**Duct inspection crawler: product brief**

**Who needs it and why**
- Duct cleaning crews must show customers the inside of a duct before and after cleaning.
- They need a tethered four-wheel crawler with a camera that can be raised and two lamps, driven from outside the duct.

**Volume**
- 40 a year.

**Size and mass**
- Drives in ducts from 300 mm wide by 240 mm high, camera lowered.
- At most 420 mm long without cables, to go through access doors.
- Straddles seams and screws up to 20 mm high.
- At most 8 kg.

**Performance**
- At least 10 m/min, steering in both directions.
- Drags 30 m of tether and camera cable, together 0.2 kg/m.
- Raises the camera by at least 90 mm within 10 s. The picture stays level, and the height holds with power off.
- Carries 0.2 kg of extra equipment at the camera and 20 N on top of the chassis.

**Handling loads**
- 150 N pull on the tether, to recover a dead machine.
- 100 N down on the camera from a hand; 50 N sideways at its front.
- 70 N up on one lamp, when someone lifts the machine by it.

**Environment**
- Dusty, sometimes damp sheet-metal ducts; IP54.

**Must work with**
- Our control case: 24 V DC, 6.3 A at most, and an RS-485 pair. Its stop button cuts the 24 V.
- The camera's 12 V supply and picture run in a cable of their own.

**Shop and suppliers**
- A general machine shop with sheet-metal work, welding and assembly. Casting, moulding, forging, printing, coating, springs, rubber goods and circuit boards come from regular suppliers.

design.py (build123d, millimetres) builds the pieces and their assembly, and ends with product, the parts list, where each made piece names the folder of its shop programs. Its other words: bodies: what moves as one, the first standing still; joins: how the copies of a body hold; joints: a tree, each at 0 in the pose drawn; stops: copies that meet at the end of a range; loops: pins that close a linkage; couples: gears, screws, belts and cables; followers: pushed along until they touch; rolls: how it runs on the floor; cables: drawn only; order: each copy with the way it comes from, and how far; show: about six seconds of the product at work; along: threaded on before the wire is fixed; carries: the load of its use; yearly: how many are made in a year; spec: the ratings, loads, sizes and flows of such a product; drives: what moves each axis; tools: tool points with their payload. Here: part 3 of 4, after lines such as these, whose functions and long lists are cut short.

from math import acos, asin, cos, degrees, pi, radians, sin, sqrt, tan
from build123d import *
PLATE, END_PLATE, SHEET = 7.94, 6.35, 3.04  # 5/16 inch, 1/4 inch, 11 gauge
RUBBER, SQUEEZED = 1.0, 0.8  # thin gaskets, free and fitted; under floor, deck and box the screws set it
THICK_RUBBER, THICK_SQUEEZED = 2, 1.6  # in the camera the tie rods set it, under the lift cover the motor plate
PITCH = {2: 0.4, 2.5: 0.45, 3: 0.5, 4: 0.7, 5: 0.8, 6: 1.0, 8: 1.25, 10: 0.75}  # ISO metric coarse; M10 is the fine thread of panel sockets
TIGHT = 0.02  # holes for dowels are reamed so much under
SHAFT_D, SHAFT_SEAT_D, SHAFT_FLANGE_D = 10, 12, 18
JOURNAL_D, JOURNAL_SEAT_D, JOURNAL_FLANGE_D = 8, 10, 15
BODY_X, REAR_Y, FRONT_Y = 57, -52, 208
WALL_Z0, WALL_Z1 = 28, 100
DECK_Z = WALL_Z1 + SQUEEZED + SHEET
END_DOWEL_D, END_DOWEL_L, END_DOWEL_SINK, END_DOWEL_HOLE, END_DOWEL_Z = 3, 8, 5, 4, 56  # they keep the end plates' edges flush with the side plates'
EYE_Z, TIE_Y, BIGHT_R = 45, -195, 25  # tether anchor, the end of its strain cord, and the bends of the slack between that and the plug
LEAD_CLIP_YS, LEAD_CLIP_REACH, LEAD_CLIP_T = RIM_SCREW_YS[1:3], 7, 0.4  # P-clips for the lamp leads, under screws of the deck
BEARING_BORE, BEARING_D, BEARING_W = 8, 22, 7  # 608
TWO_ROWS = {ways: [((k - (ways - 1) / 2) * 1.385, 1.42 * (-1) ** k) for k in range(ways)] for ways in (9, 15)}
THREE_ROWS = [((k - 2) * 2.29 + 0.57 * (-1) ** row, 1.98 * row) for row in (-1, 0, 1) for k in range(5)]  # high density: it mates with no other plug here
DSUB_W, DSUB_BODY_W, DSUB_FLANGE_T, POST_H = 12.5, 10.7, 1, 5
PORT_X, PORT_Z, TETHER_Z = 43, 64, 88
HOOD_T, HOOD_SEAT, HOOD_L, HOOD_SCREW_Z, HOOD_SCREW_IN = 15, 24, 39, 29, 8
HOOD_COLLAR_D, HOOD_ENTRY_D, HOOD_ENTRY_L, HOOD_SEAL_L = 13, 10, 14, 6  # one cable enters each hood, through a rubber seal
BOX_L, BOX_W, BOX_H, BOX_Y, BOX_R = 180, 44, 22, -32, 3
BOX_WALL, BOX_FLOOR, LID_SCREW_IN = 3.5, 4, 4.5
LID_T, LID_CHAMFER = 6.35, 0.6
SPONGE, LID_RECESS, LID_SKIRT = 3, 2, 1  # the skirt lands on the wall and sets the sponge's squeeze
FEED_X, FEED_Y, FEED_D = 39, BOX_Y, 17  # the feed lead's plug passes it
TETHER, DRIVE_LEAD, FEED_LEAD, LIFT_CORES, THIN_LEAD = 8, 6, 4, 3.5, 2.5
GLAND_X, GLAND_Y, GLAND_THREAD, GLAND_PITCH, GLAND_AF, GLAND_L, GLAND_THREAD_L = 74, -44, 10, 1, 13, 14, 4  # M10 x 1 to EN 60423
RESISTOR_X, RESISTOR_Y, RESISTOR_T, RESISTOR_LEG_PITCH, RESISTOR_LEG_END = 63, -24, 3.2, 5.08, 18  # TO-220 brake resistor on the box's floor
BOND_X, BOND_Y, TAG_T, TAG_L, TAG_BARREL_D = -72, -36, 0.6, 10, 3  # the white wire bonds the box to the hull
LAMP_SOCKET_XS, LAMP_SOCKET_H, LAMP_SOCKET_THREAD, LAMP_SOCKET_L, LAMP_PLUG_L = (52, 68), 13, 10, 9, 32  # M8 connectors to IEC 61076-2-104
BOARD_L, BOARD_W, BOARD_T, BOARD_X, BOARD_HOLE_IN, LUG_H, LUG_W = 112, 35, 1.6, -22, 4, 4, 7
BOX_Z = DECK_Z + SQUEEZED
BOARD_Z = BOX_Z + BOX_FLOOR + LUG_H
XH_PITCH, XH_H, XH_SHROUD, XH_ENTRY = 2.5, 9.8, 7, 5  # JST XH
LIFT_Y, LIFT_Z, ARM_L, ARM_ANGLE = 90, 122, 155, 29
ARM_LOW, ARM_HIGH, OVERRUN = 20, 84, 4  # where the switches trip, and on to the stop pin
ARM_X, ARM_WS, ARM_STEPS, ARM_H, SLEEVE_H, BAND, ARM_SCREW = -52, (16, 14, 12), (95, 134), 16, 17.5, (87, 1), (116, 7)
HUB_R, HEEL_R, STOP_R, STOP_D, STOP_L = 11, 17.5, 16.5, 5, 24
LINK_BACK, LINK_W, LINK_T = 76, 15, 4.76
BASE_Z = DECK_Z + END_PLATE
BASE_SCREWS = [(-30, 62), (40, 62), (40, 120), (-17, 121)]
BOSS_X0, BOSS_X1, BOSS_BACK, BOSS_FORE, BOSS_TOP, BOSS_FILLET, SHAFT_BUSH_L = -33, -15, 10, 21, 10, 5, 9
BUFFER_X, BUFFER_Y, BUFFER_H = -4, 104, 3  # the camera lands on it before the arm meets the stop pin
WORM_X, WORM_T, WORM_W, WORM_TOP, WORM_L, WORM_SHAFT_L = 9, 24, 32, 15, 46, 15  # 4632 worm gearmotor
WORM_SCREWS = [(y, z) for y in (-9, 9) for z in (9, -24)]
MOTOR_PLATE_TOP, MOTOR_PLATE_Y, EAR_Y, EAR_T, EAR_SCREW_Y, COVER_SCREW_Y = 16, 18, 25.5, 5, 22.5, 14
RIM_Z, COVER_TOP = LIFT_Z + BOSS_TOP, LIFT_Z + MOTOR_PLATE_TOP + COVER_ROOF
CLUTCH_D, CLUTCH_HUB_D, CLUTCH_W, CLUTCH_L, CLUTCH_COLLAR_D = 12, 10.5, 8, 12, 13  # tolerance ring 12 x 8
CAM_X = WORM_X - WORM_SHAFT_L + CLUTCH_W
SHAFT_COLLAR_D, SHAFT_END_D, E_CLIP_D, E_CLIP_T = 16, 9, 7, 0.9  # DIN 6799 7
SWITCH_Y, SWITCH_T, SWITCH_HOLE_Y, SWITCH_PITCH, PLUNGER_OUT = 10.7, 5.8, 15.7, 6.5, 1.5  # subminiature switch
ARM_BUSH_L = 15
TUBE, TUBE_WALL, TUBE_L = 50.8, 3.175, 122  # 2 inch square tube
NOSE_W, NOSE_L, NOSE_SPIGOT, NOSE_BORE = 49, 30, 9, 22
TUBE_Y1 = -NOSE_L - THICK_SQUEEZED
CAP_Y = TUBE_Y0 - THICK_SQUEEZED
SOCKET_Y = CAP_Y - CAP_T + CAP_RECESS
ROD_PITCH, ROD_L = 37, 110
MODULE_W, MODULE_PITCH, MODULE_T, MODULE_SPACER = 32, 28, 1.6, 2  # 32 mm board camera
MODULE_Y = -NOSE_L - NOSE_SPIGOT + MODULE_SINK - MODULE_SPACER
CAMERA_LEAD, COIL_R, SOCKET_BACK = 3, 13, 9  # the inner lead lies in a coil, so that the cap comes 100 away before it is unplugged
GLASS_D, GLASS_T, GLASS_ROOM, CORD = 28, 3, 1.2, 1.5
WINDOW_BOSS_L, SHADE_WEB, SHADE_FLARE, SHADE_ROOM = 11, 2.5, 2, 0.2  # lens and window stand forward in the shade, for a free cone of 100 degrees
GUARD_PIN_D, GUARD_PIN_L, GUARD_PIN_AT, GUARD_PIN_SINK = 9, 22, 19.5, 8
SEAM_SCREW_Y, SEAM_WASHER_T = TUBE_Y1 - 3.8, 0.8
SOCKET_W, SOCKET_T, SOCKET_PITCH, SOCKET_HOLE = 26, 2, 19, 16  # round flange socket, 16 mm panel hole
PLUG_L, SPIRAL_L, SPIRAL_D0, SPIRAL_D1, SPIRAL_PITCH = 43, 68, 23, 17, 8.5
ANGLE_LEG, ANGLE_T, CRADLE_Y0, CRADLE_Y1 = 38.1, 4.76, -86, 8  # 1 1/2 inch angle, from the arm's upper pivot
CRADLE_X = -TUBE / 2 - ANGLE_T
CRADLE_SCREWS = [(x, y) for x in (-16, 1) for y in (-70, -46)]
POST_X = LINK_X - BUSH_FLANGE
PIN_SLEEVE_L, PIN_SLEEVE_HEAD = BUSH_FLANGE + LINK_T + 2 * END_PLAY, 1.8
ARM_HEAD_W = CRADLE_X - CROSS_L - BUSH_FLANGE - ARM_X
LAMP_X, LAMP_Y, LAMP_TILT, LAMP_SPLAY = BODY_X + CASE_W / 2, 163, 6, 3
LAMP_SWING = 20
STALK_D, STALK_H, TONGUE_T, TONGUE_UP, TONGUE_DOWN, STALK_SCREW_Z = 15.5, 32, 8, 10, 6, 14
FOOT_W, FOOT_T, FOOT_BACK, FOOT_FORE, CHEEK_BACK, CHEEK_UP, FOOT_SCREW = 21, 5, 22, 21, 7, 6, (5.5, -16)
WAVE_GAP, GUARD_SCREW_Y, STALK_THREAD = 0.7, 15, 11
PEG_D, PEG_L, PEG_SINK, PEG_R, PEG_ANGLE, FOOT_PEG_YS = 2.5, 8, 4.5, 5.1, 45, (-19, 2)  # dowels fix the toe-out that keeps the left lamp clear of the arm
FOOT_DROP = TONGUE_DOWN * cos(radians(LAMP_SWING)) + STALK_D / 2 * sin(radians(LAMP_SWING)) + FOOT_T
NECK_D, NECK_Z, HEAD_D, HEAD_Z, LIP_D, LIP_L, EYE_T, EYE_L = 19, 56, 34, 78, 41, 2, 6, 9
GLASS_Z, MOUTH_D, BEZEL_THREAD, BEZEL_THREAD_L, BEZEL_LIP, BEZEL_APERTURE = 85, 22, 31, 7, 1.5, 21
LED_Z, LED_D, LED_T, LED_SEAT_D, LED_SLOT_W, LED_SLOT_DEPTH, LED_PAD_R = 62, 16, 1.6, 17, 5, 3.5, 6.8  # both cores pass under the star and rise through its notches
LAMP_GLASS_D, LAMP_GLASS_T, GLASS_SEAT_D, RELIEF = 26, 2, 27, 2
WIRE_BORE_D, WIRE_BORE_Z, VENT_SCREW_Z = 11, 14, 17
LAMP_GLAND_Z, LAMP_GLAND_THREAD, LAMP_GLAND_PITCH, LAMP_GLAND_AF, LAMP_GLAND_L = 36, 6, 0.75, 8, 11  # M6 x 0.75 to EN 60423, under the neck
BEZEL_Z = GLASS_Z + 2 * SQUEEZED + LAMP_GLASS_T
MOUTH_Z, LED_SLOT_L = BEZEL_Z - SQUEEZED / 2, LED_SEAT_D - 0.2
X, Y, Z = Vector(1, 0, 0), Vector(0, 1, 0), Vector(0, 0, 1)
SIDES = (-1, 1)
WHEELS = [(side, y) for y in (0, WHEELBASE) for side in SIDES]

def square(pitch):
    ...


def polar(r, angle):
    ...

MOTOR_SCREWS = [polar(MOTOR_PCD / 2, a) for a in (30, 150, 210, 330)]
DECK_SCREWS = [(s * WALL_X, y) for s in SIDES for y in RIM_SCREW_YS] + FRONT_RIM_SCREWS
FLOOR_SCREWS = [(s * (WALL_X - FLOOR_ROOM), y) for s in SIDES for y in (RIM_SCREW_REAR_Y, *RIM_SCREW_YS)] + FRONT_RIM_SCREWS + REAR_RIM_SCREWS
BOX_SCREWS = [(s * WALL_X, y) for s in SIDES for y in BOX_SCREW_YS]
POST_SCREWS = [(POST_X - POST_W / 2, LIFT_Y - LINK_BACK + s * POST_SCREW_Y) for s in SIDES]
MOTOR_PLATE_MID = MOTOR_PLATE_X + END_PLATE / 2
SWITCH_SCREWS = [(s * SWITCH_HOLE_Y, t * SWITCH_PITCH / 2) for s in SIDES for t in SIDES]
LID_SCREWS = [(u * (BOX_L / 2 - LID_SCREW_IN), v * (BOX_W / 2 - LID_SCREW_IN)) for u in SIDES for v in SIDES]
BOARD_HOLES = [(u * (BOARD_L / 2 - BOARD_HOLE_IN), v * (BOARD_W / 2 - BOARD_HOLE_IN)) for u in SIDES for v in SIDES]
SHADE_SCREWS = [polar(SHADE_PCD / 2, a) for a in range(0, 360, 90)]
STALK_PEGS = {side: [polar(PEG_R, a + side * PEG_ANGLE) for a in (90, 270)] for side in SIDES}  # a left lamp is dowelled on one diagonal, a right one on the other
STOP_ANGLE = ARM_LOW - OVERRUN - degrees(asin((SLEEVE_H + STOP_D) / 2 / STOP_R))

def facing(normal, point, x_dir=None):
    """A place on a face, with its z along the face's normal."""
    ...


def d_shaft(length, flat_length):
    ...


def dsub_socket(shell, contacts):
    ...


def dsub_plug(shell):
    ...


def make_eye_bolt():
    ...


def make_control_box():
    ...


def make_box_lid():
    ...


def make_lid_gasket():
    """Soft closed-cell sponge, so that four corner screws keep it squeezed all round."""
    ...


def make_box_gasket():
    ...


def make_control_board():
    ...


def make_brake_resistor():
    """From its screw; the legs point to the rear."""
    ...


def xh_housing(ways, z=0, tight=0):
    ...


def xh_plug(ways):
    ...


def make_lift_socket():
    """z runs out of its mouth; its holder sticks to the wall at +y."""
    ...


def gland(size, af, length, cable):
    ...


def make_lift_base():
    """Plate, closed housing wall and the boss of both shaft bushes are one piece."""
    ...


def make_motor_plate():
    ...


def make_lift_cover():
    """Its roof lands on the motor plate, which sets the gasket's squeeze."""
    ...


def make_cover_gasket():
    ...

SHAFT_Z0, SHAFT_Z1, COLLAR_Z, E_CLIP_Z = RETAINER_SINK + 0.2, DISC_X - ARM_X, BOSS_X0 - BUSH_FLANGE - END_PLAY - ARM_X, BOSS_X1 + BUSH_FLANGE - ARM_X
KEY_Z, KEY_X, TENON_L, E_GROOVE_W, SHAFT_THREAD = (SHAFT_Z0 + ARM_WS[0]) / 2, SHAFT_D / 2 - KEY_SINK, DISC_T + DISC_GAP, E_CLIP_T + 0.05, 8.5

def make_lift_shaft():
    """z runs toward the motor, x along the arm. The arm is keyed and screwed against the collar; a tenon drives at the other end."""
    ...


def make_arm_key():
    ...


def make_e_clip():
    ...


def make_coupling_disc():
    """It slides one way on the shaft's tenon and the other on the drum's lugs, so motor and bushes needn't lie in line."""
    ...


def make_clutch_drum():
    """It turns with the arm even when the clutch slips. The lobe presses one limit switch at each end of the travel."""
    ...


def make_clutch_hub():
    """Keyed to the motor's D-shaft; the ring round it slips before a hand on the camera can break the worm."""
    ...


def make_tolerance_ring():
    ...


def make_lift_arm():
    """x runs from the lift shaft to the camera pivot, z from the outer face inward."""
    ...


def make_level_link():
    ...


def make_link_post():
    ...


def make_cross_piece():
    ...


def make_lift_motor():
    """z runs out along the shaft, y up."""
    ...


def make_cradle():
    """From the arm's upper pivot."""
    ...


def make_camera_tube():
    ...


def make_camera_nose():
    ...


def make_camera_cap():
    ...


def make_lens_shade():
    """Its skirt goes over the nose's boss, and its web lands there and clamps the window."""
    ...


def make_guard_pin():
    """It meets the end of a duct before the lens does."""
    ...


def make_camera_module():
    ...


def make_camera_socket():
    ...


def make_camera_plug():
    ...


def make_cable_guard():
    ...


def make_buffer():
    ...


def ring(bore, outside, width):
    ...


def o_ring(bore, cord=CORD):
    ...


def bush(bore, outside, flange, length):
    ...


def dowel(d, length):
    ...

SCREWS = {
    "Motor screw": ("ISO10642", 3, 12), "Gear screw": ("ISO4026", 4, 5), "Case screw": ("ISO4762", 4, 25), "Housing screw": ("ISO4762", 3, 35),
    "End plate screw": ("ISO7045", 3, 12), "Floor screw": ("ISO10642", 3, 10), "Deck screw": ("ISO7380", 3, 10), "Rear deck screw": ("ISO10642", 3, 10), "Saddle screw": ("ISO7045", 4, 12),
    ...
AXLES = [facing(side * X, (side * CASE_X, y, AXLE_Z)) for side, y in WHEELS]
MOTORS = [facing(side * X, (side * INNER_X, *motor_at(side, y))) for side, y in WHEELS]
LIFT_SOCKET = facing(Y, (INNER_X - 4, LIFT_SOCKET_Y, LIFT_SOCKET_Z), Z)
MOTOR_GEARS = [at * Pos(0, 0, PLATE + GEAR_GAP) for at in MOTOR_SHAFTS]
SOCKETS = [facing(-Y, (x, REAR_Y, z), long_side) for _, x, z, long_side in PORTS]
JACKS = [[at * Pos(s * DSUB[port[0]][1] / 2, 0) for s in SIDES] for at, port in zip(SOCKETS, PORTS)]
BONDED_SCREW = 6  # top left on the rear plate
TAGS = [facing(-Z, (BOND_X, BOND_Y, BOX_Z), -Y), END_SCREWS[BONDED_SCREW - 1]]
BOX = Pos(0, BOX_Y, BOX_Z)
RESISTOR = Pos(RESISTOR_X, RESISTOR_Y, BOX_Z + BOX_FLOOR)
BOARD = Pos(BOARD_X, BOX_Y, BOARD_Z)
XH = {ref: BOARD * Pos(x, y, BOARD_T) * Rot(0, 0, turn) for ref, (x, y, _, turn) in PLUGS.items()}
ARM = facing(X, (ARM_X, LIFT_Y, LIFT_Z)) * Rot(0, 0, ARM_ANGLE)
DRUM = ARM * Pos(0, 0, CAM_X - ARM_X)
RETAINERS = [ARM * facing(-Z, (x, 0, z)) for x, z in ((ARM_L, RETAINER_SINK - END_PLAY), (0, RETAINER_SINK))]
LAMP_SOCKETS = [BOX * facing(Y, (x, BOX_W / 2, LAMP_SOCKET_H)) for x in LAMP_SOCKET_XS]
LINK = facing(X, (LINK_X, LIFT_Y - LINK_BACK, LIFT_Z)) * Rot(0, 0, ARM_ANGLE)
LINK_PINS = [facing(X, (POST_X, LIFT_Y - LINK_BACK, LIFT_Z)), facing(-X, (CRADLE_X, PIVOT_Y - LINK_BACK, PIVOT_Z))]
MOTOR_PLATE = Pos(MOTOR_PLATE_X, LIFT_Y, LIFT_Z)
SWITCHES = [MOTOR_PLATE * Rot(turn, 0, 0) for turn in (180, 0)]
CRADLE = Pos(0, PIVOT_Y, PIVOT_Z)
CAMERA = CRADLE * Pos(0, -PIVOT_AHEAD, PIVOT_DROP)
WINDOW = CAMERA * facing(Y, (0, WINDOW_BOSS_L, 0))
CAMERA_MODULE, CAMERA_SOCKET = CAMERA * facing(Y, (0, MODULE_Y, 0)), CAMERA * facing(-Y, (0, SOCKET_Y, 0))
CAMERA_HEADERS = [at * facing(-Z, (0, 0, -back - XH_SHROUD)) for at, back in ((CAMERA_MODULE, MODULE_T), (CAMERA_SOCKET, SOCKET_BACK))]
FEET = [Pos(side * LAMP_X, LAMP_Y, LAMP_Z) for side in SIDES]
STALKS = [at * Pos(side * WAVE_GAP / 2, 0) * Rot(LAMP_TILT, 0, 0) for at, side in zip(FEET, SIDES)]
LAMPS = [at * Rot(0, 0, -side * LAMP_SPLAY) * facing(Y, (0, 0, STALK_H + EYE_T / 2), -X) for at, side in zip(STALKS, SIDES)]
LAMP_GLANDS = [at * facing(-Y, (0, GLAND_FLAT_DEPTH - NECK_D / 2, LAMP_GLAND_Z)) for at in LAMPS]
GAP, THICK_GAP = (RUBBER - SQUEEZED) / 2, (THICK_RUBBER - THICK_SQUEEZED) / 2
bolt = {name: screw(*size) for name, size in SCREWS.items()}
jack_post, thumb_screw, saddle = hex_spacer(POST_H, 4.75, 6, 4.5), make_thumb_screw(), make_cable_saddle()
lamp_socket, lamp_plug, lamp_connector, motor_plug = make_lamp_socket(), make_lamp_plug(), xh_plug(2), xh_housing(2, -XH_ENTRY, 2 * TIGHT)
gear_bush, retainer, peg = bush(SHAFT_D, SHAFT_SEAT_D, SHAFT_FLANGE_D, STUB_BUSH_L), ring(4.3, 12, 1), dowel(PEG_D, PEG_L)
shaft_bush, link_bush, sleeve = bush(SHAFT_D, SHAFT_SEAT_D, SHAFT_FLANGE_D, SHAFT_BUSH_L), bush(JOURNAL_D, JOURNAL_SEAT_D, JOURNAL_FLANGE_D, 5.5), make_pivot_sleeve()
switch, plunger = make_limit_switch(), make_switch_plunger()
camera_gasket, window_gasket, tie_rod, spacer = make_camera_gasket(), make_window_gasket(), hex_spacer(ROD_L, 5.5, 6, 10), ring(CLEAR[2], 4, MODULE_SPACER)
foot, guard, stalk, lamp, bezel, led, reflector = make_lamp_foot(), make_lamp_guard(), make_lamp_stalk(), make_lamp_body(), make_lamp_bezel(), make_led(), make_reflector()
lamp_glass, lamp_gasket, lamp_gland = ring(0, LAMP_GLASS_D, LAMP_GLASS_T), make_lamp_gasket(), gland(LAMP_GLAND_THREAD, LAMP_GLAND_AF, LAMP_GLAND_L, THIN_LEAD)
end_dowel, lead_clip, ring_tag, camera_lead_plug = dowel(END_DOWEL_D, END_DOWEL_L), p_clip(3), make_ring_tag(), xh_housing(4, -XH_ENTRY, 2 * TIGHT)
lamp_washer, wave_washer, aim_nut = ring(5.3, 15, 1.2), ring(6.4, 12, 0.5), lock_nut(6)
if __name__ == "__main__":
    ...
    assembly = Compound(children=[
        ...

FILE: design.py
        SOCKETS[0] * dsub_socket("A", TWO_ROWS[15]),  # Tether socket-1
        SOCKETS[1] * dsub_socket("E", TWO_ROWS[9]),  # Port socket-1
        SOCKETS[2] * dsub_socket("E", THREE_ROWS),  # Drive socket-1
        *[at * Pos(0, 0, DSUB_FLANGE_T) * jack_post for pair in JACKS for at in pair],  # Jack post
        SOCKETS[0] * dsub_plug("A"),  # Tether plug-1
        SOCKETS[2] * dsub_plug("E"),  # Drive plug-1
        SOCKETS[0] * Pos(0, 0, HOOD_L - HOOD_SEAL_L) * ring(TETHER, HOOD_ENTRY_D, HOOD_SEAL_L),  # Tether seal-1
        SOCKETS[2] * Pos(0, 0, HOOD_L - HOOD_SEAL_L) * ring(DRIVE_LEAD, HOOD_ENTRY_D, HOOD_SEAL_L),  # Drive lead seal-1
        *[at * Pos(0, 0, HOOD_SEAT) * thumb_screw for at in JACKS[0] + JACKS[2]],  # Thumb screw
        facing(-Y, (0, REAR_Y, EYE_Z), Z) * make_eye_bolt(),  # Tether eye-1
        LIFT_SOCKET * make_lift_socket(),  # Lift socket-1
        LIFT_SOCKET * xh_housing(5, -XH_ENTRY, 2 * TIGHT),  # Lift plug-1

        Pos(0, 0, DECK_Z - GAP) * make_box_gasket(),  # Box gasket-1
        BOX * make_control_box(),  # Control box-1
        *[Pos(x, y, BOX_Z + BOX_FLOOR) * bolt["Box screw"] for x, y in BOX_SCREWS],  # Box screw
        facing(-Z, (GLAND_X, GLAND_Y, BOX_Z)) * gland(GLAND_THREAD, GLAND_AF, GLAND_L, DRIVE_LEAD),  # Drive gland-1
        RESISTOR * make_brake_resistor(),  # Brake resistor-1
        RESISTOR * Pos(0, 0, RESISTOR_T) * bolt["Resistor screw"],  # Resistor screw-1
        *[at * ring_tag for at in TAGS],  # Ring tag
        TAGS[0] * Pos(0, 0, TAG_T) * bolt["Bond screw"],  # Bond screw-1
        *[at * lamp_socket for at in LAMP_SOCKETS],  # Lamp socket
        *[at * Pos(0, 0, LAMP_SOCKET_L) * lamp_plug for at in LAMP_SOCKETS],  # Lamp plug
        Pos(FEED_X, FEED_Y, BOX_Z + BOX_FLOOR) * bush(FEED_LEAD, FEED_D, FEED_D + 3, 10),  # Feed grommet-1
        BOARD * make_control_board(),  # Control board-1
        *[BOARD * Pos(x, y, BOARD_T) * bolt["Board screw"] for x, y in BOARD_HOLES],  # Board screw
        XH["J1"] * xh_plug(6),  # Power connector-1
        XH["J2"] * xh_plug(8),  # Motor connector-1
        XH["J3"] * xh_plug(5),  # Switch connector-1
        XH["J6"] * xh_plug(3),  # Resistor connector-1
        *[XH[ref] * lamp_connector for ref in ("J4", "J5")],  # Lamp connector
        BOX * Pos(0, 0, BOX_H - (SPONGE - LID_RECESS) * 3 / 4) * make_lid_gasket(),  # Lid gasket-1
        BOX * Pos(0, 0, BOX_H) * make_box_lid(),  # Box lid-1
        *[BOX * Pos(x, y, BOX_H + LID_T) * bolt["Lid screw"] for x, y in LID_SCREWS],  # Lid screw

        Pos(0, 0, DECK_Z) * make_lift_base(),  # Lift base-1
        *[facing(-Z, (x, y, DECK_Z - SHEET)) * bolt["Base screw"] for x, y in BASE_SCREWS],  # Base screw
        *[facing(n, (x, LIFT_Y, LIFT_Z)) * shaft_bush for n, x in ((-X, BOSS_X0), (X, BOSS_X1))],  # Shaft bush
        facing(X, ((BOSS_X0 + BOSS_X1) / 2, LIFT_Y, LIFT_Z)) * o_ring(SHAFT_D, 1.2),  # Shaft O-ring-1
        Pos(0, LIFT_Y, LIFT_Z) * facing(-X, (BOSS_X0 + STOP_L / 2, *polar(STOP_R, STOP_ANGLE))) * dowel(STOP_D, STOP_L),  # Stop pin-1
        MOTOR_PLATE * make_motor_plate(),  # Motor plate-1
        *[Pos(MOTOR_PLATE_MID, LIFT_Y + s * EAR_SCREW_Y, BASE_Z + EAR_T) * bolt["Ear screw"] for s in SIDES],  # Ear screw
        facing(-X, (WORM_X, LIFT_Y, LIFT_Z), -Y) * make_lift_motor(),  # Lift motor-1
        DRUM * facing(-Z, (0, 0, WORM_X - CAM_X)) * d_shaft(WORM_SHAFT_L, CLUTCH_L),  # Lift motor shaft-1
        *[MOTOR_PLATE * facing(-X, (0, y, z)) * bolt["Lift motor screw"] for y, z in WORM_SCREWS],  # Lift motor screw
        *[at * switch for at in SWITCHES],  # Limit switch
        *[at * facing(-Y, (-SWITCH_T / 2, SWITCH_Y, 0)) * plunger for at in SWITCHES],  # Switch plunger
        *[MOTOR_PLATE * facing(-X, (-SWITCH_T, y, z)) * bolt["Switch screw"] for y, z in SWITCH_SCREWS],  # Switch screw
        DRUM * Pos(0, 0, CLUTCH_L - CLUTCH_W) * make_clutch_hub(),  # Clutch hub-1
        DRUM * Pos(0, 0, -CLUTCH_W) * make_tolerance_ring(),  # Tolerance ring-1
        DRUM * make_clutch_drum(),  # Clutch drum-1
        ARM * Pos(0, 0, SHAFT_Z1) * make_coupling_disc(),  # Coupling disc-1
        ARM * make_lift_shaft(),  # Lift shaft-1
        ARM * Pos(0, 0, E_CLIP_Z) * Rot(0, 0, -90 - ARM_ANGLE) * make_e_clip(),  # Shaft clip-1
        Pos(0, 0, RIM_Z + THICK_SQUEEZED - THICK_RUBBER) * make_cover_gasket(),  # Cover gasket-1
        Pos(0, 0, RIM_Z + THICK_SQUEEZED) * make_lift_cover(),  # Lift cover-1
        *[Pos(MOTOR_PLATE_MID, LIFT_Y + s * COVER_SCREW_Y, COVER_TOP) * bolt["Cover screw"] for s in SIDES],  # Cover screw
        facing(-Z, (BUFFER_X, BUFFER_Y, COVER_TOP)) * make_buffer(),  # Rest buffer-1
        ARM * make_lift_arm(),  # Lift arm-1
        ARM * Pos(KEY_X, 0, KEY_Z) * make_arm_key(),  # Arm key-1
        ARM * facing(Y, (ARM_SCREW[0], ARM_H / 2, ARM_SCREW[1])) * bolt["Arm screw"],  # Arm screw-1
        ARM * Pos(ARM_L, 0, ARM_HEAD_W) * bush(JOURNAL_D, JOURNAL_SEAT_D, JOURNAL_FLANGE_D, ARM_BUSH_L),  # Arm bush-1
        *[at * retainer for at in RETAINERS],  # Retainer washer
        *[at * Pos(0, 0, 1) * bolt["Retainer screw"] for at in RETAINERS],  # Retainer screw
        Pos(POST_X, LIFT_Y - LINK_BACK, LIFT_Z) * make_link_post(),  # Link post-1
        *[facing(-Z, (x, y, DECK_Z - SHEET)) * bolt["Post screw"] for x, y in POST_SCREWS],  # Post screw
        LINK * make_level_link(),  # Level link-1
        *[LINK * at * link_bush for at in (facing(-Z, (0, 0, 0)), Pos(ARM_L, 0, LINK_T))],  # Link bush
        *[at * sleeve for at in LINK_PINS],  # Pivot sleeve
        *[at * Pos(0, 0, PIN_SLEEVE_L + PIN_SLEEVE_HEAD) * bolt["Link screw"] for at in LINK_PINS],  # Link screw

        CRADLE * make_cradle(),  # Cradle-1
        CRADLE * facing(-X, (CRADLE_X, 0, 0)) * make_cross_piece(),  # Cross piece-1
        CRADLE * facing(X, (-TUBE / 2, 0, 0)) * bolt["Cross piece screw"],  # Cross piece screw-1
        *[CAMERA * facing(-Z, (x, y, -TUBE / 2 - ANGLE_T)) * bolt["Cradle screw"] for x, y in CRADLE_SCREWS],  # Cradle screw
        CAMERA * make_camera_tube(),  # Camera tube-1
        CAMERA * make_camera_nose(),  # Camera nose-1
        CAMERA * Pos(0, SEAM_SCREW_Y, TUBE / 2) * ring(2.5, 5.7, SEAM_WASHER_T),  # Seam washer-1
        CAMERA * Pos(0, SEAM_SCREW_Y, TUBE / 2 + SEAM_WASHER_T) * bolt["Seam screw"],  # Seam screw-1
        *[CAMERA * facing(Y, (0, y - THICK_GAP, 0)) * camera_gasket for y in (TUBE_Y1, CAP_Y)],  # Camera gasket
        CAMERA * Pos(0, CAP_Y) * make_camera_cap(),  # Camera cap-1
        CAMERA_MODULE * make_camera_module(),  # Camera module-1
        *[at * camera_lead_plug for at in CAMERA_HEADERS],  # Camera lead plug

        *[CAMERA * facing(Y, (x, MODULE_Y, z)) * spacer for x, z in square(MODULE_PITCH)],  # Module spacer
        *[CAMERA * facing(-Y, (x, MODULE_Y - MODULE_T, z)) * bolt["Module screw"] for x, z in square(MODULE_PITCH)],  # Module screw
        *[CAMERA * facing(-Y, (x, -NOSE_L - NOSE_SPIGOT, z)) * tie_rod for x, z in square(ROD_PITCH)],  # Tie rod
        *[CAMERA * facing(-Y, (x, SOCKET_Y, z)) * bolt["Cap screw"] for x, z in square(ROD_PITCH)],  # Cap screw
        *[WINDOW * Pos(0, 0, z - GAP) * window_gasket for z in (-GLASS_T - 2 * SQUEEZED, -SQUEEZED)],  # Window gasket
        WINDOW * Pos(0, 0, -GLASS_T - SQUEEZED) * ring(0, GLASS_D, GLASS_T),  # Camera window-1
        WINDOW * Pos(0, 0, -GLASS_T / 2 - SQUEEZED) * o_ring(GLASS_D),  # Window O-ring-1
        CAMERA * facing(Y, (0, 0, 0)) * make_lens_shade(),  # Lens shade-1
        *[WINDOW * Pos(u, v, SHADE_WEB) * bolt["Shade screw"] for u, v in SHADE_SCREWS],  # Shade screw
        CAMERA * facing(Y, (-GUARD_PIN_AT, 0, GUARD_PIN_AT)) * make_guard_pin(),  # Guard pin-1
        CAMERA * facing(Y, (-GUARD_PIN_AT, GUARD_PIN_L - GUARD_PIN_SINK, GUARD_PIN_AT)) * bolt["Guard pin screw"],  # Guard pin screw-1
        CAMERA_SOCKET * make_camera_socket(),  # Camera socket-1
        *[CAMERA * facing(-Y, (x, SOCKET_Y - SOCKET_T, z)) * bolt["Socket screw"] for x, z in square(SOCKET_PITCH)],  # Socket screw
        CAMERA_SOCKET * make_camera_plug(),  # Camera plug-1
        CAMERA * facing(-Y, (0, SOCKET_Y - PLUG_L, 0)) * make_cable_guard(),  # Cable guard-1

        *[at * foot for at in FEET],  # Lamp foot
        *[at * Pos(0, y, -FOOT_DROP - PEG_SINK) * peg for at in FEET for y in FOOT_PEG_YS],  # Foot dowel
        *[at * Pos(s * FOOT_SCREW[0], FOOT_SCREW[1], FOOT_T - FOOT_DROP) * bolt["Foot screw"] for at in FEET for s in SIDES],  # Foot screw
        *[at * facing(X, (-s * (FOOT_W + SHEET) / 2 - SHEET / 2, 0, 0)) * guard for at, s in zip(FEET, SIDES)],  # Lamp guard
        *[at * facing(-s * X, (-s * (FOOT_W / 2 + SHEET), GUARD_SCREW_Y, 0)) * bolt["Guard screw"] for at, s in zip(FEET, SIDES)],  # Guard screw
        *[at * facing(-s * X, (-s * (FOOT_W / 2 + SHEET), 0, 0)) * bolt["Aim screw"] for at, s in zip(FEET, SIDES)],  # Aim screw
        *[at * facing(s * X, (s * FOOT_W / 2, 0, 0)) * aim_nut for at, s in zip(FEET, SIDES)],  # Aim nut
        *[at * facing(s * X, (-s * (TONGUE_T + WAVE_GAP) / 2, 0, 0)) * wave_washer for at, s in zip(FEET, SIDES)],  # Wave washer
        *[at * stalk for at in STALKS],  # Lamp stalk
        *[at * facing(-Y, (0, -STALK_D / 2, STALK_SCREW_Z)) * bolt["Stalk screw"] for at in STALKS],  # Stalk screw
        *[at * Pos(x, y, STALK_H - PEG_SINK) * peg for at, s in zip(STALKS, SIDES) for x, y in STALK_PEGS[s]],  # Lamp dowel
        *[at * lamp for at in LAMPS],  # Lamp body
        *[at * Pos(0, 0, STALK_H + EYE_T) * lamp_washer for at in STALKS],  # Lamp washer
        *[at * Pos(0, 0, STALK_H + EYE_T + 1.2) * bolt["Lamp screw"] for at in STALKS],  # Lamp screw
        *[at * facing(Y, (0, NECK_D / 2, VENT_SCREW_Z)) * bolt["Vent screw"] for at in LAMPS],  # Vent screw
        *[at * lamp_gland for at in LAMP_GLANDS],  # Lamp gland
        *[at * Pos(0, 0, LED_Z) * led for at in LAMPS],  # LED
        *[at * reflector for at in LAMPS],  # Reflector
        *[at * Pos(0, 0, z - GAP) * lamp_gasket for at in LAMPS for z in (GLASS_Z, BEZEL_Z - SQUEEZED)],  # Lamp gasket
        *[at * Pos(0, 0, GLASS_Z + SQUEEZED) * lamp_glass for at in LAMPS],  # Lamp glass
        *[at * Pos(0, 0, HEAD_Z) * bezel for at in LAMPS],  # Lamp bezel
    ])


# ---- the product
ALU, BLACK, BRIGHT, GREY = "aluminium 6061-T6", "#17181a anodised aluminium", "aluminium", "#8d968c anodised aluminium"
RUBBER_SHEET = ("rubber EPDM", "black rubber")
MADE = {
    **dict.fromkeys(["Left side plate", "Right side plate", "Front plate", "Floor", "Deck", "Left side case", "Right side case", "Bearing housing", "Lift base",
                     "Lift arm", "Level link", "Lens shade", "Lamp foot", "Lamp guard", "Lamp stalk", "Lamp body", "Lamp bezel", "Control box", "Box lid"], (ALU, BLACK)),
    **dict.fromkeys(["Rear plate", "Wheel hub", "Motor plate", "Lift cover", "Link post", "Camera cap"], (ALU, BRIGHT)),
    **dict.fromkeys(["Camera tube", "Camera nose", "Cradle"], (ALU, GREY)),
    **dict.fromkeys(["Axle", "Lift shaft", "Clutch drum", "Pivot sleeve"], ("stainless steel 303", "stainless steel")),
    **dict.fromkeys(["Motor gear", "Axle gear", "Cross piece"], ("steel C45", "blackened steel")),
    **dict.fromkeys(["Floor gasket", "Deck gasket", "Box gasket", "Cover gasket", "Window gasket", "Lamp gasket"], RUBBER_SHEET),
    "Camera gasket": ("rubber EPDM", "#b4b8b4 rubber"), "Lid gasket": ("foam", "black foam"), "Coupling disc": ("brass C360", "brass"),
    "Clutch hub": ("alloy steel 42CrMo4", "blackened steel"), "Cable saddle": ("acetal (POM)", "white plastic"), "Guard pin": ("brass C360", "brass"), "Rim": ("PA12", "black plastic"), "Control board": ("FR4", "green"),
}


def thread(male, d, start, end, pitch=None):
    return {"male": male, "d": d, "pitch": pitch or PITCH[d], "from": list(start), "to": list(end)}


def unit(name, material, finish, grams, *threads, **more):
    return {"bought": name, "material": material, "finish": finish, "grams": grams, **({"threads": list(threads)} if threads else {}), **more}


WHEEL_MOTOR = "DC gear motor, 37 mm, 24 V 10 W, 100:1, 38 rpm, 1 N m, with a 2-way XH socket"
LIFT_MOTOR = "DC worm gear motor 4632, 24 V 4 W, 2500:1, 1.6 rpm, 3 N m, self-locking"
TYRE = "1:10 truck pin tyre 100 x 45 for 2.2 inch rims, with foam insert"
SWITCH = "subminiature limit switch 30 V 1 A, long-stroke pin plunger"
TETHER_PLUG = f"D-sub plug, 15 ways, 5 A, in a sealed die-cast hood, IP54, with face gasket, clamp and seal for {TETHER} mm cable"
DRIVE_PLUG = f"high-density D-sub plug, shell E, 15 ways, 3 A, in a sealed die-cast hood, IP54, with face gasket, clamp and seal for {DRIVE_LEAD} mm cable"
pieces = {
    **{name: {"folder": name.lower().replace(" ", "_"), "material": material, "finish": finish} for name, (material, finish) in MADE.items()},
    **{name: {"bought": f"{standard} M{d}x{length}", "finish": "blackened steel" if name in ("Lid screw", "Seam screw", "Shade screw", "Arm screw") else "stainless steel"} for name, (standard, d, length) in SCREWS.items()},
    **{name: {"bought": size} for name, size in {
        "Bearing outer ring": "BEARING 608", "Bearing inner ring": "BEARING 608", "Case dowel": "ISO2338 5x14", "End dowel": f"ISO2338 {END_DOWEL_D}x{END_DOWEL_L}", "Drive pin": "ISO2338 3x16", "Foot dowel": "ISO2338 2.5x8", "Lamp dowel": "ISO2338 2.5x8",
        "Wheel washer": "ISO7089 M6", "Wheel nut": "ISO7040 M6", "Aim nut": "ISO7040 M6", "Wave washer": "DIN137 M6",
        "Shaft O-ring": f"ORING {SHAFT_D}x1.2", "Window O-ring": f"ORING {GLASS_D}x{CORD}", "Rest buffer": "FOOT 10x3"}.items()},
    "Shaft clip": {"bought": f"DIN6799 {E_CLIP_D}", "flexible": True},
    "Wheel motor": unit(WHEEL_MOTOR, "steel", "zinc steel", 215, *[thread(False, 3, (u, v, 0), (u, v, -6)) for u, v in MOTOR_SCREWS]),
    "Wheel motor shaft": unit(WHEEL_MOTOR, "steel", "steel", 7),
    "Lift motor": unit(LIFT_MOTOR, "zinc", "zinc steel", 165, *[thread(False, 3, (u, v, 0), (u, v, -7)) for u, v in WORM_SCREWS]),
    "Lift motor shaft": unit(LIFT_MOTOR, "steel", "steel", 5),
    "Tyre": unit(TYRE, "rubber NR", "#3a3d3e rubber", 62),
    "Tyre foam": unit(TYRE, "foam", "grey foam", 9),
    "Lip seal": unit("lip seal 8 x 16 x 5, NBR", "rubber NBR", "black rubber", 1.5),
    "Circlip": unit("circlip for bores DIN 472 22 x 1", "spring steel", "blackened steel", 1, flexible=True),
    "Stop pin": unit("hardened dowel pin ISO 8734 5 x 24", "bearing steel 100Cr6", "steel", 3.7),
    "Arm key": unit("parallel key DIN 6885 A 3 x 3 x 10", "steel C45", "steel", 0.7),
    "Tolerance ring": unit("tolerance ring 12 x 8, slips at 2.5 N m", "stainless spring steel 301", "stainless steel", 0.5),
    "Shaft bush": unit("flanged polymer bush 10 x 12 x 9", "acetal (POM)", "dark grey plastic", 0.7),
    "Gear bush": unit("flanged polymer bush 10 x 12 x 5", "acetal (POM)", "dark grey plastic", 0.5),
    "Arm bush": unit("flanged polymer bush 8 x 10 x 15", "acetal (POM)", "dark grey plastic", 0.7),
    "Link bush": unit("flanged polymer bush 8 x 10 x 5.5", "acetal (POM)", "dark grey plastic", 0.4),
    "Retainer washer": unit("wide washer DIN 9021 M4", "stainless steel 304", "stainless steel", 0.8),
    "Lamp washer": unit("wide washer DIN 9021 M5", "stainless steel 304", "stainless steel", 1.5),
    "Limit switch": unit(SWITCH, "PBT-GF30", "black plastic", 0.5),
    "Switch plunger": unit(SWITCH, "acetal (POM)", "red plastic", 0.05),
    "Tether socket": unit("sealed D-sub socket, 15 ways, 5 A, solder cups", "steel", "nickel", 9),
    "Port socket": unit("sealed D-sub socket, 9 ways, 5 A, solder cups", "steel", "nickel", 6),
    "Drive socket": unit("sealed high-density D-sub socket, shell E, 15 ways, 3 A, solder cups", "steel", "nickel", 6),
    "Tether plug": unit(TETHER_PLUG, "zinc", "nickel", 48),
    "Tether seal": unit(TETHER_PLUG, "rubber NBR", "black rubber", 0.2),
    "Drive plug": unit(DRIVE_PLUG, "zinc", "nickel", 36),
    "Drive lead seal": unit(DRIVE_PLUG, "rubber NBR", "black rubber", 0.4),
    "Jack post": unit("D-sub jack post M3", "brass C360", "nickel", 1, thread(True, 3, (0, 0, 0), (0, 0, -6)), thread(False, 3, (0, 0, POST_H), (0, 0, POST_H - 4.5))),
    "Thumb screw": unit("D-sub thumb screw M3", "steel", "dark grey plastic", 3, thread(True, 3, (0, 0, DSUB_FLANGE_T + POST_H + 1 - HOOD_SEAT), (0, 0, DSUB_FLANGE_T + POST_H - 3.5 - HOOD_SEAT))),
    "Tether eye": unit("eye bolt M6, stainless", "stainless steel 304", "stainless steel", 9, thread(True, 6, (0, 0, 0), (0, 0, -8))),
    **{name: unit(f"cable gland M{size} x {pitch} for {d} mm cable, IP68", "brass C360", "nickel", grams, thread(True, size, (0, 0, 0), (0, 0, -GLAND_THREAD_L), pitch))
       for name, size, pitch, d, grams in (("Drive gland", GLAND_THREAD, GLAND_PITCH, DRIVE_LEAD, 10), ("Lamp gland", LAMP_GLAND_THREAD, LAMP_GLAND_PITCH, THIN_LEAD, 3.5))},
    **{name: unit(f"P-clip for {THIN_LEAD} mm cable, M{size} hole", "stainless steel 304", "blackened steel", grams) for name, size, grams in (("Lead clip", 3, 0.5), ("Crossing clip", 4, 0.7))},
    "Ring tag": unit("crimp ring terminal M3", "copper", "tin", 0.4),
    "Brake resistor": unit("thick-film power resistor TO-220, 39 ohm, 30 W, insulated back", "PPS-GF40", "black plastic", 2),
    "Lamp socket": unit("M8 panel socket, 3 ways, 3 A, IP67, with leads", "brass C360", "nickel", 6, thread(True, LAMP_SOCKET_THREAD, (0, 0, 0), (0, 0, -BOX_WALL - 1)), thread(False, 8, (0, 0, LAMP_SOCKET_L), (0, 0, LAMP_SOCKET_L - 6), 1)),
    "Lamp plug": unit("M8 plug, 3 ways, 3 A, IP67", "PA6", "black plastic", 4, thread(True, 8, (0, 0, 0), (0, 0, -5), 1)),
    "Motor plug": unit("JST XH keyed plug, 2 ways, 3 A", "PA6", "white plastic", 0.2),
    "Camera lead plug": unit("JST XH keyed plug, 4 ways, 3 A", "PA6", "white plastic", 0.3),
    "Lift plug": unit("JST XH keyed plug, 5 ways, 3 A", "PA6", "white plastic", 0.4),
    "Lift socket": unit("JST XH in-line socket, 5 ways, 3 A, in a self-adhesive holder", "PA6", "white plastic", 1.5),
    "Feed grommet": unit("slit cable grommet for a 17 mm hole", "rubber EPDM", "black rubber", 2.5),
    "Seam washer": unit("bonded sealing washer M2.5, steel and NBR", "steel", "blackened steel", 0.1),
    "Module spacer": unit("nylon spacer 2.2 x 4 x 2", "PA6", "white plastic", 0.1),
    "Power connector": unit("JST XH header and keyed plug, 6 ways, 3 A a way", "PA6", "white plastic", 1),
    "Motor connector": unit("JST XH header and keyed plug, 8 ways, 3 A a way", "PA6", "white plastic", 1.3),
    "Switch connector": unit("JST XH header and keyed plug, 5 ways, 3 A a way", "PA6", "white plastic", 0.9),
    "Resistor connector": unit("JST XH header and keyed plug, 3 ways, 3 A a way", "PA6", "white plastic", 0.6),
    "Lamp connector": unit("JST XH header and keyed plug, 2 ways", "PA6", "white plastic", 0.4),
    "Camera module": unit("colour board camera 32 x 32, 1/3 inch sensor, 12 V 1.5 W, with 3.6 mm M12 lens and a 4-way XH header", "FR4", "black plastic", 22),
    "Tie rod": unit("hex spacer M3 x 110, male-female", "brass C360", "nickel", 22, thread(True, 3, (0, 0, 0), (0, 0, -6)), thread(False, 3, (0, 0, ROD_L), (0, 0, ROD_L - 10))),
    "Camera window": unit("glass disc 28 x 3", "glass", "clear", 4.6),
    "Camera socket": unit("round flange socket, 4 ways, IP67, with a 4-way XH header on its back", "zinc", "nickel", 20, thread(True, 20, (0, 0, 5), (0, 0, 14), 1)),
    "Camera plug": unit("round plug, 4 ways, IP67, with cable clamp", "brass C360", "#a89a62 brass", 42, thread(False, 20, (0, 0, 5), (0, 0, 14), 1)),
    "Cable guard": unit("spiral cable guard for 9 mm cable", "TPE", "#c5cad0 plastic", 14),
    "LED": unit("LED module 24 V 3 W on a 16 mm aluminium star board", ALU, "white", 2),
    "Reflector": unit("metallised lamp reflector 22 x 21", "PC", "chrome", 2),
    "Lamp glass": unit("glass disc 26 x 2", "glass", "clear", 2.7),
}
pieces["Lamp body"]["threads"] = [thread(True, BEZEL_THREAD, (0, 0, MOUTH_Z), (0, 0, HEAD_Z + RELIEF), 1)]
pieces["Lamp bezel"]["threads"] = [thread(False, BEZEL_THREAD, (0, 0, 0), (0, 0, BEZEL_THREAD_L), 1)]


def some(name, first, last=None):
    return [f"{name}-{k}" for k in range(first, (last or first) + 1)]


def nth(k, *names):
    return [f"{name}-{k}" for name in names]


def put(copies, way=None, travel=40):
    step = {"put": [copies] if isinstance(copies, str) else copies}
    return step if way is None else {**step, "from": list(way), "travel": travel}


def group(name, *steps):
    return {"group": name, "steps": list(steps)}


def point(at, x=0, y=0, z=0):
    return [round(v, 2) for v in (at * Pos(x, y, z)).position]


def way(at, local):
    return (at * Pos(local)).position - at.position


# Screws go in with medium threadlocker, which also seals tapped holes that run through; it is not listed as a join
# Side cases, housings, plate ends, sockets and lift base sit on non-setting flange sealant; it is not listed as a join
# Pressed bushes, grommets, cable seals and lip seals are oversize as sold, and drawn at the size of their seats
WHEEL_NAMES = ["rear left", "rear right", "front left", "front right"]
LAMP_NAMES = ["left lamp", "right lamp"]
bodies, joins, joints, couples, drives, order = {"chassis": ["Left side plate-1"]}, [], [], [], [], []

for k, (name, (side, y)) in enumerate(zip(WHEEL_NAMES, WHEELS), 1):
    wheel, motor, out = f"{name} wheel", f"{name} motor", side * X
    bodies[wheel] = nth(k, "Axle", "Axle gear", "Drive pin", "Wheel hub", "Rim", "Tyre", "Tyre foam", "Wheel washer", "Wheel nut") + some("Bearing inner ring", 2 * k - 1, 2 * k) + some("Gear screw", k + 4)
    bodies[motor] = nth(k, "Wheel motor shaft", "Motor gear", "Gear screw")
    joins += [[f"Tyre-{k}", f"Rim-{k}", "glue"], [f"Drive pin-{k}", f"Axle-{k}", "press"], [f"Lip seal-{k}", f"Bearing housing-{k}", "press"]]
    joins += [[ring_copy, f"Axle-{k}", "press"] for ring_copy in some("Bearing inner ring", 2 * k - 1, 2 * k)]
    joins += [[f"Gear bush-{k}", f"{'Left' if side < 0 else 'Right'} side case-1", "press"], [f"Motor plug-{k}", f"Wheel motor-{k}", "press"]]
    joints += [{"name": wheel, "type": "hinge", "on": "chassis", "moves": wheel, "at": point(AXLES[k - 1], z=BEARING_W), "axis": [-1, 0, 0]},
               {"name": motor, "type": "hinge", "on": "chassis", "moves": motor, "at": point(MOTORS[k - 1]), "axis": [-1, 0, 0]}]
    couples += [{"follows": motor, "drive": wheel, "ratio": -1, "between": nth(k, "Motor gear", "Axle gear")}]
    drives += [{"joint": wheel, "by": nth(k, "Wheel motor", "Wheel motor shaft"), "rated": 1, "peak": 2, "speed": 228}]
    order += [
        group(f"{name} axle", put(f"Axle-{k}"), put(nth(2 * k - 1, "Bearing inner ring", "Bearing outer ring"), -out), put(nth(2 * k, "Bearing inner ring", "Bearing outer ring"), out, 50)),
        group(f"{name} cartridge", put(f"Bearing housing-{k}"), put(f"Lip seal-{k}", -out), put(f"@{name} axle", -out, 70), put(f"Circlip-{k}", -out),
              put(f"Axle gear-{k}", -out), put(f"Gear screw-{k + 4}", Y, 15), put(f"Drive pin-{k}", Y, 20)),
        group(f"{name} tyre", put(f"Rim-{k}"), put(nth(k, "Tyre", "Tyre foam"), -out, 55)),
    ]

for k, (name, side) in enumerate(zip(("Left", "Right"), SIDES), 1):
    out, pair = side * X, (k, k + 2)
    joins += [[pin, f"{name} side plate-1", "press"] for kind in ("Case dowel", "End dowel") for pin in some(kind, 2 * k - 1, 2 * k)]
    joins += [[pin, f"{name} side case-1", "press"] for pin in some("Foot dowel", 2 * k - 1, 2 * k)]
    order += [group(f"{name} case", put(f"{name} side case-1"), put([f"Gear bush-{n}" for n in pair], -out), put(some("Foot dowel", 2 * k - 1, 2 * k), Z)), group(
        f"{name} side", put(f"{name} side plate-1"), put(some("Case dowel", 2 * k - 1, 2 * k), out), put(f"End dowel-{2 * k - 1}", Y), put(f"End dowel-{2 * k}", -Y),
        *[step for n in pair for step in (put(nth(n, "Wheel motor", "Wheel motor shaft"), -out), put(some("Motor screw", 4 * n - 3, 4 * n), out),
                                          put(f"Motor gear-{n}", out), put(f"Gear screw-{n}", way(MOTOR_GEARS[n - 1], X), 15))],
        put(f"@{name} case", out), put(some("Case screw", 2 * k - 1, 2 * k), out),
        *[step for n in pair for step in (put(f"@{WHEEL_NAMES[n - 1]} cartridge", out), put(some("Housing screw", 4 * n - 3, 4 * n), out, 45))])]

for k, (name, side) in enumerate(zip(LAMP_NAMES, SIDES), 1):
    beam, up = way(LAMPS[k - 1], Z), way(STALKS[k - 1], Z)
    bodies[name] = nth(k, "Lamp stalk", "Stalk screw", "Lamp body", "Lamp washer", "Lamp screw", "Vent screw", "Lamp gland", "LED", "Reflector", "Lamp glass", "Lamp bezel") + some("Lamp gasket", 2 * k - 1, 2 * k) + some("Lamp dowel", 2 * k - 1, 2 * k)
    joins += [[f"LED-{k}", f"Lamp body-{k}", "glue"]]  # the star lies on thermal adhesive
    joins += [[pin, f"Lamp stalk-{k}", "press"] for pin in some("Lamp dowel", 2 * k - 1, 2 * k)]
    joints += [{"name": name, "type": "hinge", "on": "chassis", "moves": name, "at": point(FEET[k - 1]), "axis": [1, 0, 0],
                "range": [-LAMP_SWING - LAMP_TILT, LAMP_SWING - LAMP_TILT], "holds_by": nth(k, "Wave washer", "Lamp stalk")}]
    order += [
        group(f"{name} head", put(f"Lamp body-{k}"), *[put(copy, beam) for copy in (*nth(k, "LED", "Reflector"), f"Lamp gasket-{2 * k - 1}", f"Lamp glass-{k}", f"Lamp gasket-{2 * k}", f"Lamp bezel-{k}")], put(f"Vent screw-{k}", up), put(f"Lamp gland-{k}", -up)),
        group(f"{name} stalk", put(f"Lamp stalk-{k}"), put(some("Lamp dowel", 2 * k - 1, 2 * k), up), put(f"Stalk screw-{k}", way(STALKS[k - 1], -Y))),
        group(f"{name} mount", put(f"Lamp foot-{k}"), put(f"@{name} stalk", Z), put(f"Wave washer-{k}", -Y), put(f"Lamp guard-{k}", -side * X),
              put(nth(k, "Guard screw", "Aim screw"), -side * X), put(f"Aim nut-{k}", side * X)),
    ]

bodies["arm"] = (nth(1, "Lift arm", "Arm key", "Arm screw", "Arm bush", "Lift shaft", "Shaft clip", "Coupling disc", "Clutch drum", "Tolerance ring", "Clutch hub", "Lift motor shaft")
                 + nth(2, "Retainer washer", "Retainer screw"))
bodies["link"] = ["Level link-1", *some("Link bush", 1, 2)]
bodies["camera"] = (nth(1, "Cradle", "Cross piece", "Cross piece screw", "Retainer washer", "Retainer screw", "Camera tube", "Camera nose", "Seam washer", "Seam screw", "Camera cap", "Camera module", "Camera window", "Window O-ring",
                        "Lens shade", "Guard pin", "Guard pin screw", "Camera socket", "Camera plug", "Cable guard") + nth(2, "Pivot sleeve", "Link screw") + some("Camera gasket", 1, 2) + some("Window gasket", 1, 2) + some("Camera lead plug", 1, 2)
                    + [copy for name in ("Cradle screw", "Module spacer", "Module screw", "Tie rod", "Cap screw", "Shade screw", "Socket screw") for copy in some(name, 1, 4)])
bodies["low switch"], bodies["high switch"] = ["Switch plunger-1"], ["Switch plunger-2"]
joins += [[copy, "Lift base-1", "press"] for copy in (*some("Shaft bush", 1, 2), "Stop pin-1")] + [[copy, "Level link-1", "press"] for copy in some("Link bush", 1, 2)]
joins += [["Arm bush-1", "Lift arm-1", "press"], ["Lift plug-1", "Lift socket-1", "press"], ["Cable guard-1", "Camera plug-1", "clamp"], ["Feed grommet-1", "Control box-1", "press"]]
joins += [["Camera lead plug-1", "Camera module-1", "press"], ["Camera lead plug-2", "Camera socket-1", "press"]]
joins += [["Lid gasket-1", "Box lid-1", "glue"], ["Cover gasket-1", "Lift cover-1", "glue"], ["Rest buffer-1", "Lift cover-1", "glue"], ["Lift socket-1", "Right side plate-1", "glue"]]  # all self-adhesive
joins += [["Tolerance ring-1", copy, "press"] for copy in ("Clutch hub-1", "Clutch drum-1")]  # a slip clutch: fast up to 2.5 N m, and it turns beyond
CONNECTORS = [*nth(1, "Power connector", "Motor connector", "Switch connector", "Resistor connector"), *some("Lamp connector", 1, 2)]
joins += [[copy, "Control board-1", "solder"] for copy in CONNECTORS]
joints += [
    {"name": "lift", "type": "hinge", "on": "chassis", "moves": "arm", "at": [BOSS_X0, LIFT_Y, LIFT_Z], "axis": [1, 0, 0], "range": [ARM_LOW - ARM_ANGLE, ARM_HIGH - ARM_ANGLE]},
    # These two have no stops of their own: the parallelogram turns them through the lift's 64 degrees, so no range is given
    {"name": "camera pivot", "type": "hinge", "on": "arm", "moves": "camera", "at": point(ARM, ARM_L, 0, ARM_HEAD_W / 2), "axis": [1, 0, 0]},
    {"name": "link pivot", "type": "hinge", "on": "chassis", "moves": "link", "at": point(LINK), "axis": [1, 0, 0]},
    *[{"name": name, "type": "slide", "on": "chassis", "moves": name, "at": point(at, -SWITCH_T / 2, SWITCH_Y), "axis": [0, s, 0], "range": [0, PLUNGER_OUT]}
      for name, at, s in zip(("low switch", "high switch"), SWITCHES, SIDES)],
]
# The gearmotor is rated 3 N m, 4.5 at its peak; the clutch passes 2.5 of that
drives += [{"joint": "lift", "by": ["Lift motor-1", "Lift motor shaft-1"], "rated": 2.5, "peak": 2.5, "speed": 9.6, "brake": True}]  # no brake is fitted: the worm locks itself

order += [
    group("rear plate", put("Rear plate-1"), put(nth(1, "Tether socket", "Port socket", "Drive socket", "Tether eye"), -Y), put(some("Jack post", 1, 6), -Y)),
    group("clutch", put("Clutch hub-1"), put("Tolerance ring-1", -X), put("Clutch drum-1", -X)),
    group("lift drive", put("Motor plate-1"), put(nth(1, "Lift motor", "Lift motor shaft"), X), put(some("Lift motor screw", 1, 4), -X), put("@clutch", -X),
          *[put(nth(k, "Limit switch", "Switch plunger"), s * Y, 20) for k, s in enumerate(SIDES, 1)], put(some("Switch screw", 1, 4), -X), put("Coupling disc-1", -X)),
    group("lift cover", put("Lift cover-1"), put("Cover gasket-1", -Z), put("Rest buffer-1", Z)),
    group("lift", put("Lift base-1"), {"put": ["Shaft bush-2"], "path": [[SHAFT_BUSH_L + 2, 0, 0], [0, 0, 40]]}, put("Shaft O-ring-1", -X), put(["Shaft bush-1", "Stop pin-1"], -X),
          put("@lift drive", Z, 90), put(some("Ear screw", 1, 2), Z), put("Lift shaft-1", -X), put("Shaft clip-1", Z), put("@lift cover", Z), put(some("Cover screw", 1, 2), Z)),
    group("deck", put("Deck-1"), put("@lift", Z, 70), put(some("Base screw", 1, 4), -Z), put("Link post-1", Z), put(some("Post screw", 1, 2), -Z),
          put(some("Cable saddle", 1, 2), -Z), put("Crossing clip-1", Z), put(some("Saddle screw", 1, 4), Z)),
    group("box", put("Control box-1"), put("Drive gland-1", -Z), put("Brake resistor-1", Z), put("Resistor screw-1", Z),  # the resistor lies on thermal paste
          put("Ring tag-1", -Z), put("Bond screw-1", -Z), put(some("Lamp socket", 1, 2), Y)),
    group("lid", put("Box lid-1"), put("Lid gasket-1", -Z)),
    group("board", put("Control board-1"), put(CONNECTORS, Z)),
    group("arm", put("Lift arm-1"), put("Arm bush-1", X), put("Arm screw-1", way(ARM, Y))),
    group("link", put("Level link-1"), put("Link bush-1", -X), put("Link bush-2", X)),
    group("cradle", put("Cradle-1"), put("Cross piece-1", -X), put("Cross piece screw-1", X)),
    group("camera cap", put("Camera cap-1"), put("Camera socket-1", -Y), put(some("Socket screw", 1, 4), -Y), put("Camera gasket-2", Y), put("Camera lead plug-2", Y)),  # plugged in behind the open tube
    group("camera", put("Camera nose-1"), put("Window gasket-1", Y), put("Camera window-1", Y), put("Window O-ring-1", Y), put("Window gasket-2", Y), put("Lens shade-1", Y), put(some("Shade screw", 1, 4), Y),
          put("Guard pin-1", Y), put("Guard pin screw-1", Y), put(some("Module spacer", 1, 4), -Y), put("Camera module-1", -Y), put(some("Module screw", 1, 4), -Y), put("Camera lead plug-1", -Y),
          put(some("Tie rod", 1, 4), -Y), put("Camera gasket-1", -Y, 130), put("Camera tube-1", -Y, 130),
          put("@camera cap", -Y), put(some("Cap screw", 1, 4), -Y), put("Seam washer-1", Z), put("Seam screw-1", Z), put("@cradle", -Z, 50), put(some("Cradle screw", 1, 4), -Z)),
    group("camera plug", put("Camera plug-1"), put("Cable guard-1", -Y)),
    put("@Left side"), put("@Right side", X, 90), put("Front plate-1", Y), put(some("End plate screw", 1, 4), Y), put("@rear plate", -Y), put([f"End plate screw-{k}" for k in range(5, 9) if k != BONDED_SCREW], -Y),
    put("Lift socket-1", -X, 15), *[put(f"Motor plug-{k}", -side * X, 15) for k, (side, _) in enumerate(WHEELS, 1)],
    put("Deck gasket-1", Z), put("@deck", Z, 70), put(some("Lead clip", 1, 4), Z),  # the clips are closed on the lamp leads later, with the lift raised
    put(some("Deck screw", 1, len(DECK_SCREWS)) + some("Rear deck screw", 1, 2), Z), put("Lift plug-1", Y, 15),
    put("Box gasket-1", Z), put("@box", Z), put(some("Box screw", 1, 4), Z), put("Feed grommet-1", Z), put("@board", Z), put(some("Board screw", 1, 4), Z),
    put("@lid", Z), put(some("Lid screw", 1, 4), Z), put("Ring tag-2", -Y), put(f"End plate screw-{BONDED_SCREW}", -Y),
    put("Floor gasket-1", -Z), put("Floor-1", -Z), put(some("Floor screw", 1, len(FLOOR_SCREWS)), -Z),  # the hull is wired and tried from below before it is shut
    put("Arm key-1", way(ARM, X), 15), put("@arm", -X), put("Retainer washer-2", -X), put("Retainer screw-2", -X), put("@camera", X), put("Retainer washer-1", -X), put("Retainer screw-1", -X),
    put("@link", way(LINK, Y), 90), put("Pivot sleeve-1", X, 15), put("Link screw-1", X, 15), put("Pivot sleeve-2", -X), put("Link screw-2", -X),
    *[step for k, (name, side) in enumerate(zip(LAMP_NAMES, SIDES), 1) for step in (
        put(f"@{name} mount", Z, 30), put(some("Foot screw", 2 * k - 1, 2 * k), Z), put(f"@{name} head", way(STALKS[k - 1], Z)),
        put(f"Lamp washer-{k}", way(STALKS[k - 1], Z)), put(f"Lamp screw-{k}", way(STALKS[k - 1], Z)))],
    *[step for k, (name, (side, _)) in enumerate(zip(WHEEL_NAMES, WHEELS), 1) for step in (
        put(f"Wheel hub-{k}", side * X), put(f"@{name} tyre", side * X, 55), put(f"Wheel washer-{k}", side * X), put(f"Wheel nut-{k}", side * X))],
    put(nth(1, "Tether plug", "Tether seal"), -Y), put(nth(1, "Drive plug", "Drive lead seal"), -Y), put(some("Thumb screw", 1, 4), -Y), put("@camera plug", -Y), put(some("Lamp plug", 1, 2), Y, 15),
]


def lead(d, finish, *stations):
    """A cable through stations (x, y, z), (x, y, z, direction), each on the chassis unless a body's name comes first."""
    rows = [s if isinstance(s[0], str) else ("chassis", *s) for s in stations]
    spots = [Vector(*row[1:4]) for row in rows]
    chords = [(b - a).normalized() for a, b in zip(spots, spots[1:])]
    ways = [Vector(row[4]) if len(row) > 4 else a + b for row, a, b in zip(rows, chords[:1] + chords, chords + chords[-1:])]
    return {"d": d, "finish": finish, "through": [[row[0], [round(v, 2) for v in spot], [round(v, 3) for v in w.normalized()]] for row, spot, w in zip(rows, spots, ways)]}


# Supply: isolated 24 V DC, 6.3 A from the control case, through its fuse and latching stop button, which cuts this rail; 12 V, 0.2 A for the camera in its own cable, tied to the tether.
# Tether (2 x 1.5 mm2, RS-485 pair, aramid cord on the eye) -> 15-way socket, two pins a pole -> J1. The left 9-way socket carries only the RS-485 pair and ground, for service.
# Between the cord's end and the plug the tether lies in a bight, which stays slack whichever way the cord is pulled.
# On the board: F1, 3.15 A slow (2.1 A in use, 3.9 A for moments with every bridge at its limit; the supply gives twice its rating); F2, 0.5 A, for the lamps; 5 V, 50 mA for controller and line driver.
# Hauled out dead, the wheel motors feed the rail with 0.3 to 0.6 A: above 26.5 V, U9 and Q2, which live on that rail, switch in the brake resistor (0.68 A, 18 W): J6 -> two cores.
# The controller's program, which is no part of this design, is to stop all bridges after 0.3 s without a command, and the lift at its switches.
# Each wheel motor has a bridge of its own, U3, U4, U7, U8, limited to 0.83 A, its peak torque: J2 -> drive lead (14 x 0.14 mm2) -> right socket -> harness -> motor plug.
# Each of these bridges reports its current to the controller (3 V an ampere), which is to stop the drive and report a jam once a motor has drawn over its rated 0.42 A for 3 s.
# Lift motor -> U5 (0.25 A limit), limit switches -> controller inputs: J3 -> five cores of the drive lead -> the same socket -> lift socket -> the deck's own lead, with a loop.
# Lamps (0.13 A each) -> F2 and Q1, dimmed: J4, J5 -> M8 sockets -> lamp leads, clipped to the deck and gripped by a gland at the lamp. J1, J2, J3 and J6 differ in their number of ways.
# The drive lead belongs to the box: it is drawn through its gland on the bench, and gets its plugs there.
# The ties on the tether, the switches' common core and most cores of J2 are not drawn
GREY_CABLE, BLACK_CABLE, CORES = "#a9adb3 rubber", "black rubber", ("black plastic", "red plastic")
CUPS_Y, PLUG_TOP, SADDLE_Z, HOOD_Y = REAR_Y + 9, BOARD_Z + BOARD_T + XH_H, DECK_Z - SHEET - 4, REAR_Y - HOOD_L
GLAND_TOP = BOX_Z + GLAND_THREAD_L
on_plug = lambda ref, d, direction: (*point(XH[ref])[:2], PLUG_TOP + d / 2, direction)
in_clip = lambda at, sense: [(*point(at, LEAD_CLIP_REACH, sense * y, THIN_LEAD / 2 + LEAD_CLIP_T), way(at, sense * Y)) for y in (-4.5, 4.5)]
coil_ends = [point(at, z=XH_H - XH_SHROUD) for at in CAMERA_HEADERS]
coil = [(-50, 0.4 * COIL_R, 30), *[(-61 - 7.6 * k, COIL_R, 90 * (k + 1)) for k in range(8)], (-125, 0.4 * COIL_R, 60)]  # y, radius, angle
bight = [(1, 1, -X), (2, 1, -X), (3, 2, -Y), (2, 3, X), (1, 3, X)]  # bend radii to the left and to the rear, heading
cables = [
    lead(9, GREY_CABLE, ("camera", *point(CAMERA, y=SOCKET_Y - 24), -Y), ("camera", *point(CAMERA, y=SOCKET_Y - PLUG_L - SPIRAL_L), -Y),
         ("camera", -34, -92, 186), ("camera", -122, -91, 178), (-206, -112, 166), (-262, -200, 90), (-170, -320, 20), (-9, -440, 4.5, -Y), (-9, -480, 4.5, -Y)),
    lead(CAMERA_LEAD, BLACK_CABLE, ("camera", *coil_ends[0], -Y), *[("camera", *point(CAMERA, polar(r, a)[0], y, polar(r, a)[1])) for y, r, a in coil], ("camera", *coil_ends[1], -Y)),
    lead(TETHER, GREY_CABLE, (0, HOOD_Y + HOOD_ENTRY_L, TETHER_Z, -Y), (0, TIE_Y + 4 * BIGHT_R, TETHER_Z, -Y),
         *[(-u * BIGHT_R, TIE_Y + (4 - v) * BIGHT_R, TETHER_Z + (EYE_Z - TETHER_Z) * k / 6, heading - Z / 4) for k, (u, v, heading) in enumerate(bight, 1)],
         (0, TIE_Y, EYE_Z, -Y - Z / 4), (0, TIE_Y - 90, TETHER / 2, -Y), (0, -480, TETHER / 2, -Y)),
    lead(2, "yellow rubber", (0, REAR_Y - 19.7, EYE_Z, -Y), (0, TIE_Y, EYE_Z, -Y)),
    lead(DRIVE_LEAD, BLACK_CABLE, (GLAND_X, GLAND_Y, GLAND_TOP, -Z), (GLAND_X, GLAND_Y, BOX_Z - GLAND_L, -Z), (81, -59, 72, (0.45, -1, -0.45)), (90, -90, 59, (0.1, -1, -0.3)), (67, -121, 58, -X),
         (PORT_X, HOOD_Y - 4, PORT_Z, Y), (PORT_X, HOOD_Y + HOOD_ENTRY_L, PORT_Z, Y)),
    lead(LIFT_CORES, BLACK_CABLE, on_plug("J3", LIFT_CORES, (1, 0.5, 0)), (-8, -38, PLUG_TOP + 1, X), (24, -38, PLUG_TOP + 2.4, X), (GLAND_X - 15, GLAND_Y + 2, PLUG_TOP + 1, X), (GLAND_X, GLAND_Y + 1.2, GLAND_TOP, -Z)),
    lead(FEED_LEAD, BLACK_CABLE, (0, CUPS_Y, TETHER_Z, Y), (12, FEED_Y + 1, TETHER_Z - 1, X), (FEED_X - 12, FEED_Y, TETHER_Z - 1, X), (FEED_X, FEED_Y, WALL_Z1 - 1, Z), (FEED_X, FEED_Y, PLUG_TOP - 10, Z), on_plug("J1", FEED_LEAD, -X)),
    lead(3, BLACK_CABLE, (-PORT_X, CUPS_Y, PORT_Z, Y), (-32, -29, 72), (-20, -29, 82), (-8, CUPS_Y, TETHER_Z, -Y)),
    lead(1.2, "white plastic", (*point(TAGS[0], TAG_L - 3, 0, TAG_BARREL_D / 2), -Y), (*point(TAGS[0], TAG_L + 1, 0, TAG_BARREL_D / 2), -Y), (-71.5, -53.5, 99.5),
         (*point(TAGS[1], TAG_L + 1, 0, TAG_BARREL_D / 2), X), (*point(TAGS[1], TAG_L - 3, 0, TAG_BARREL_D / 2), X)),
]
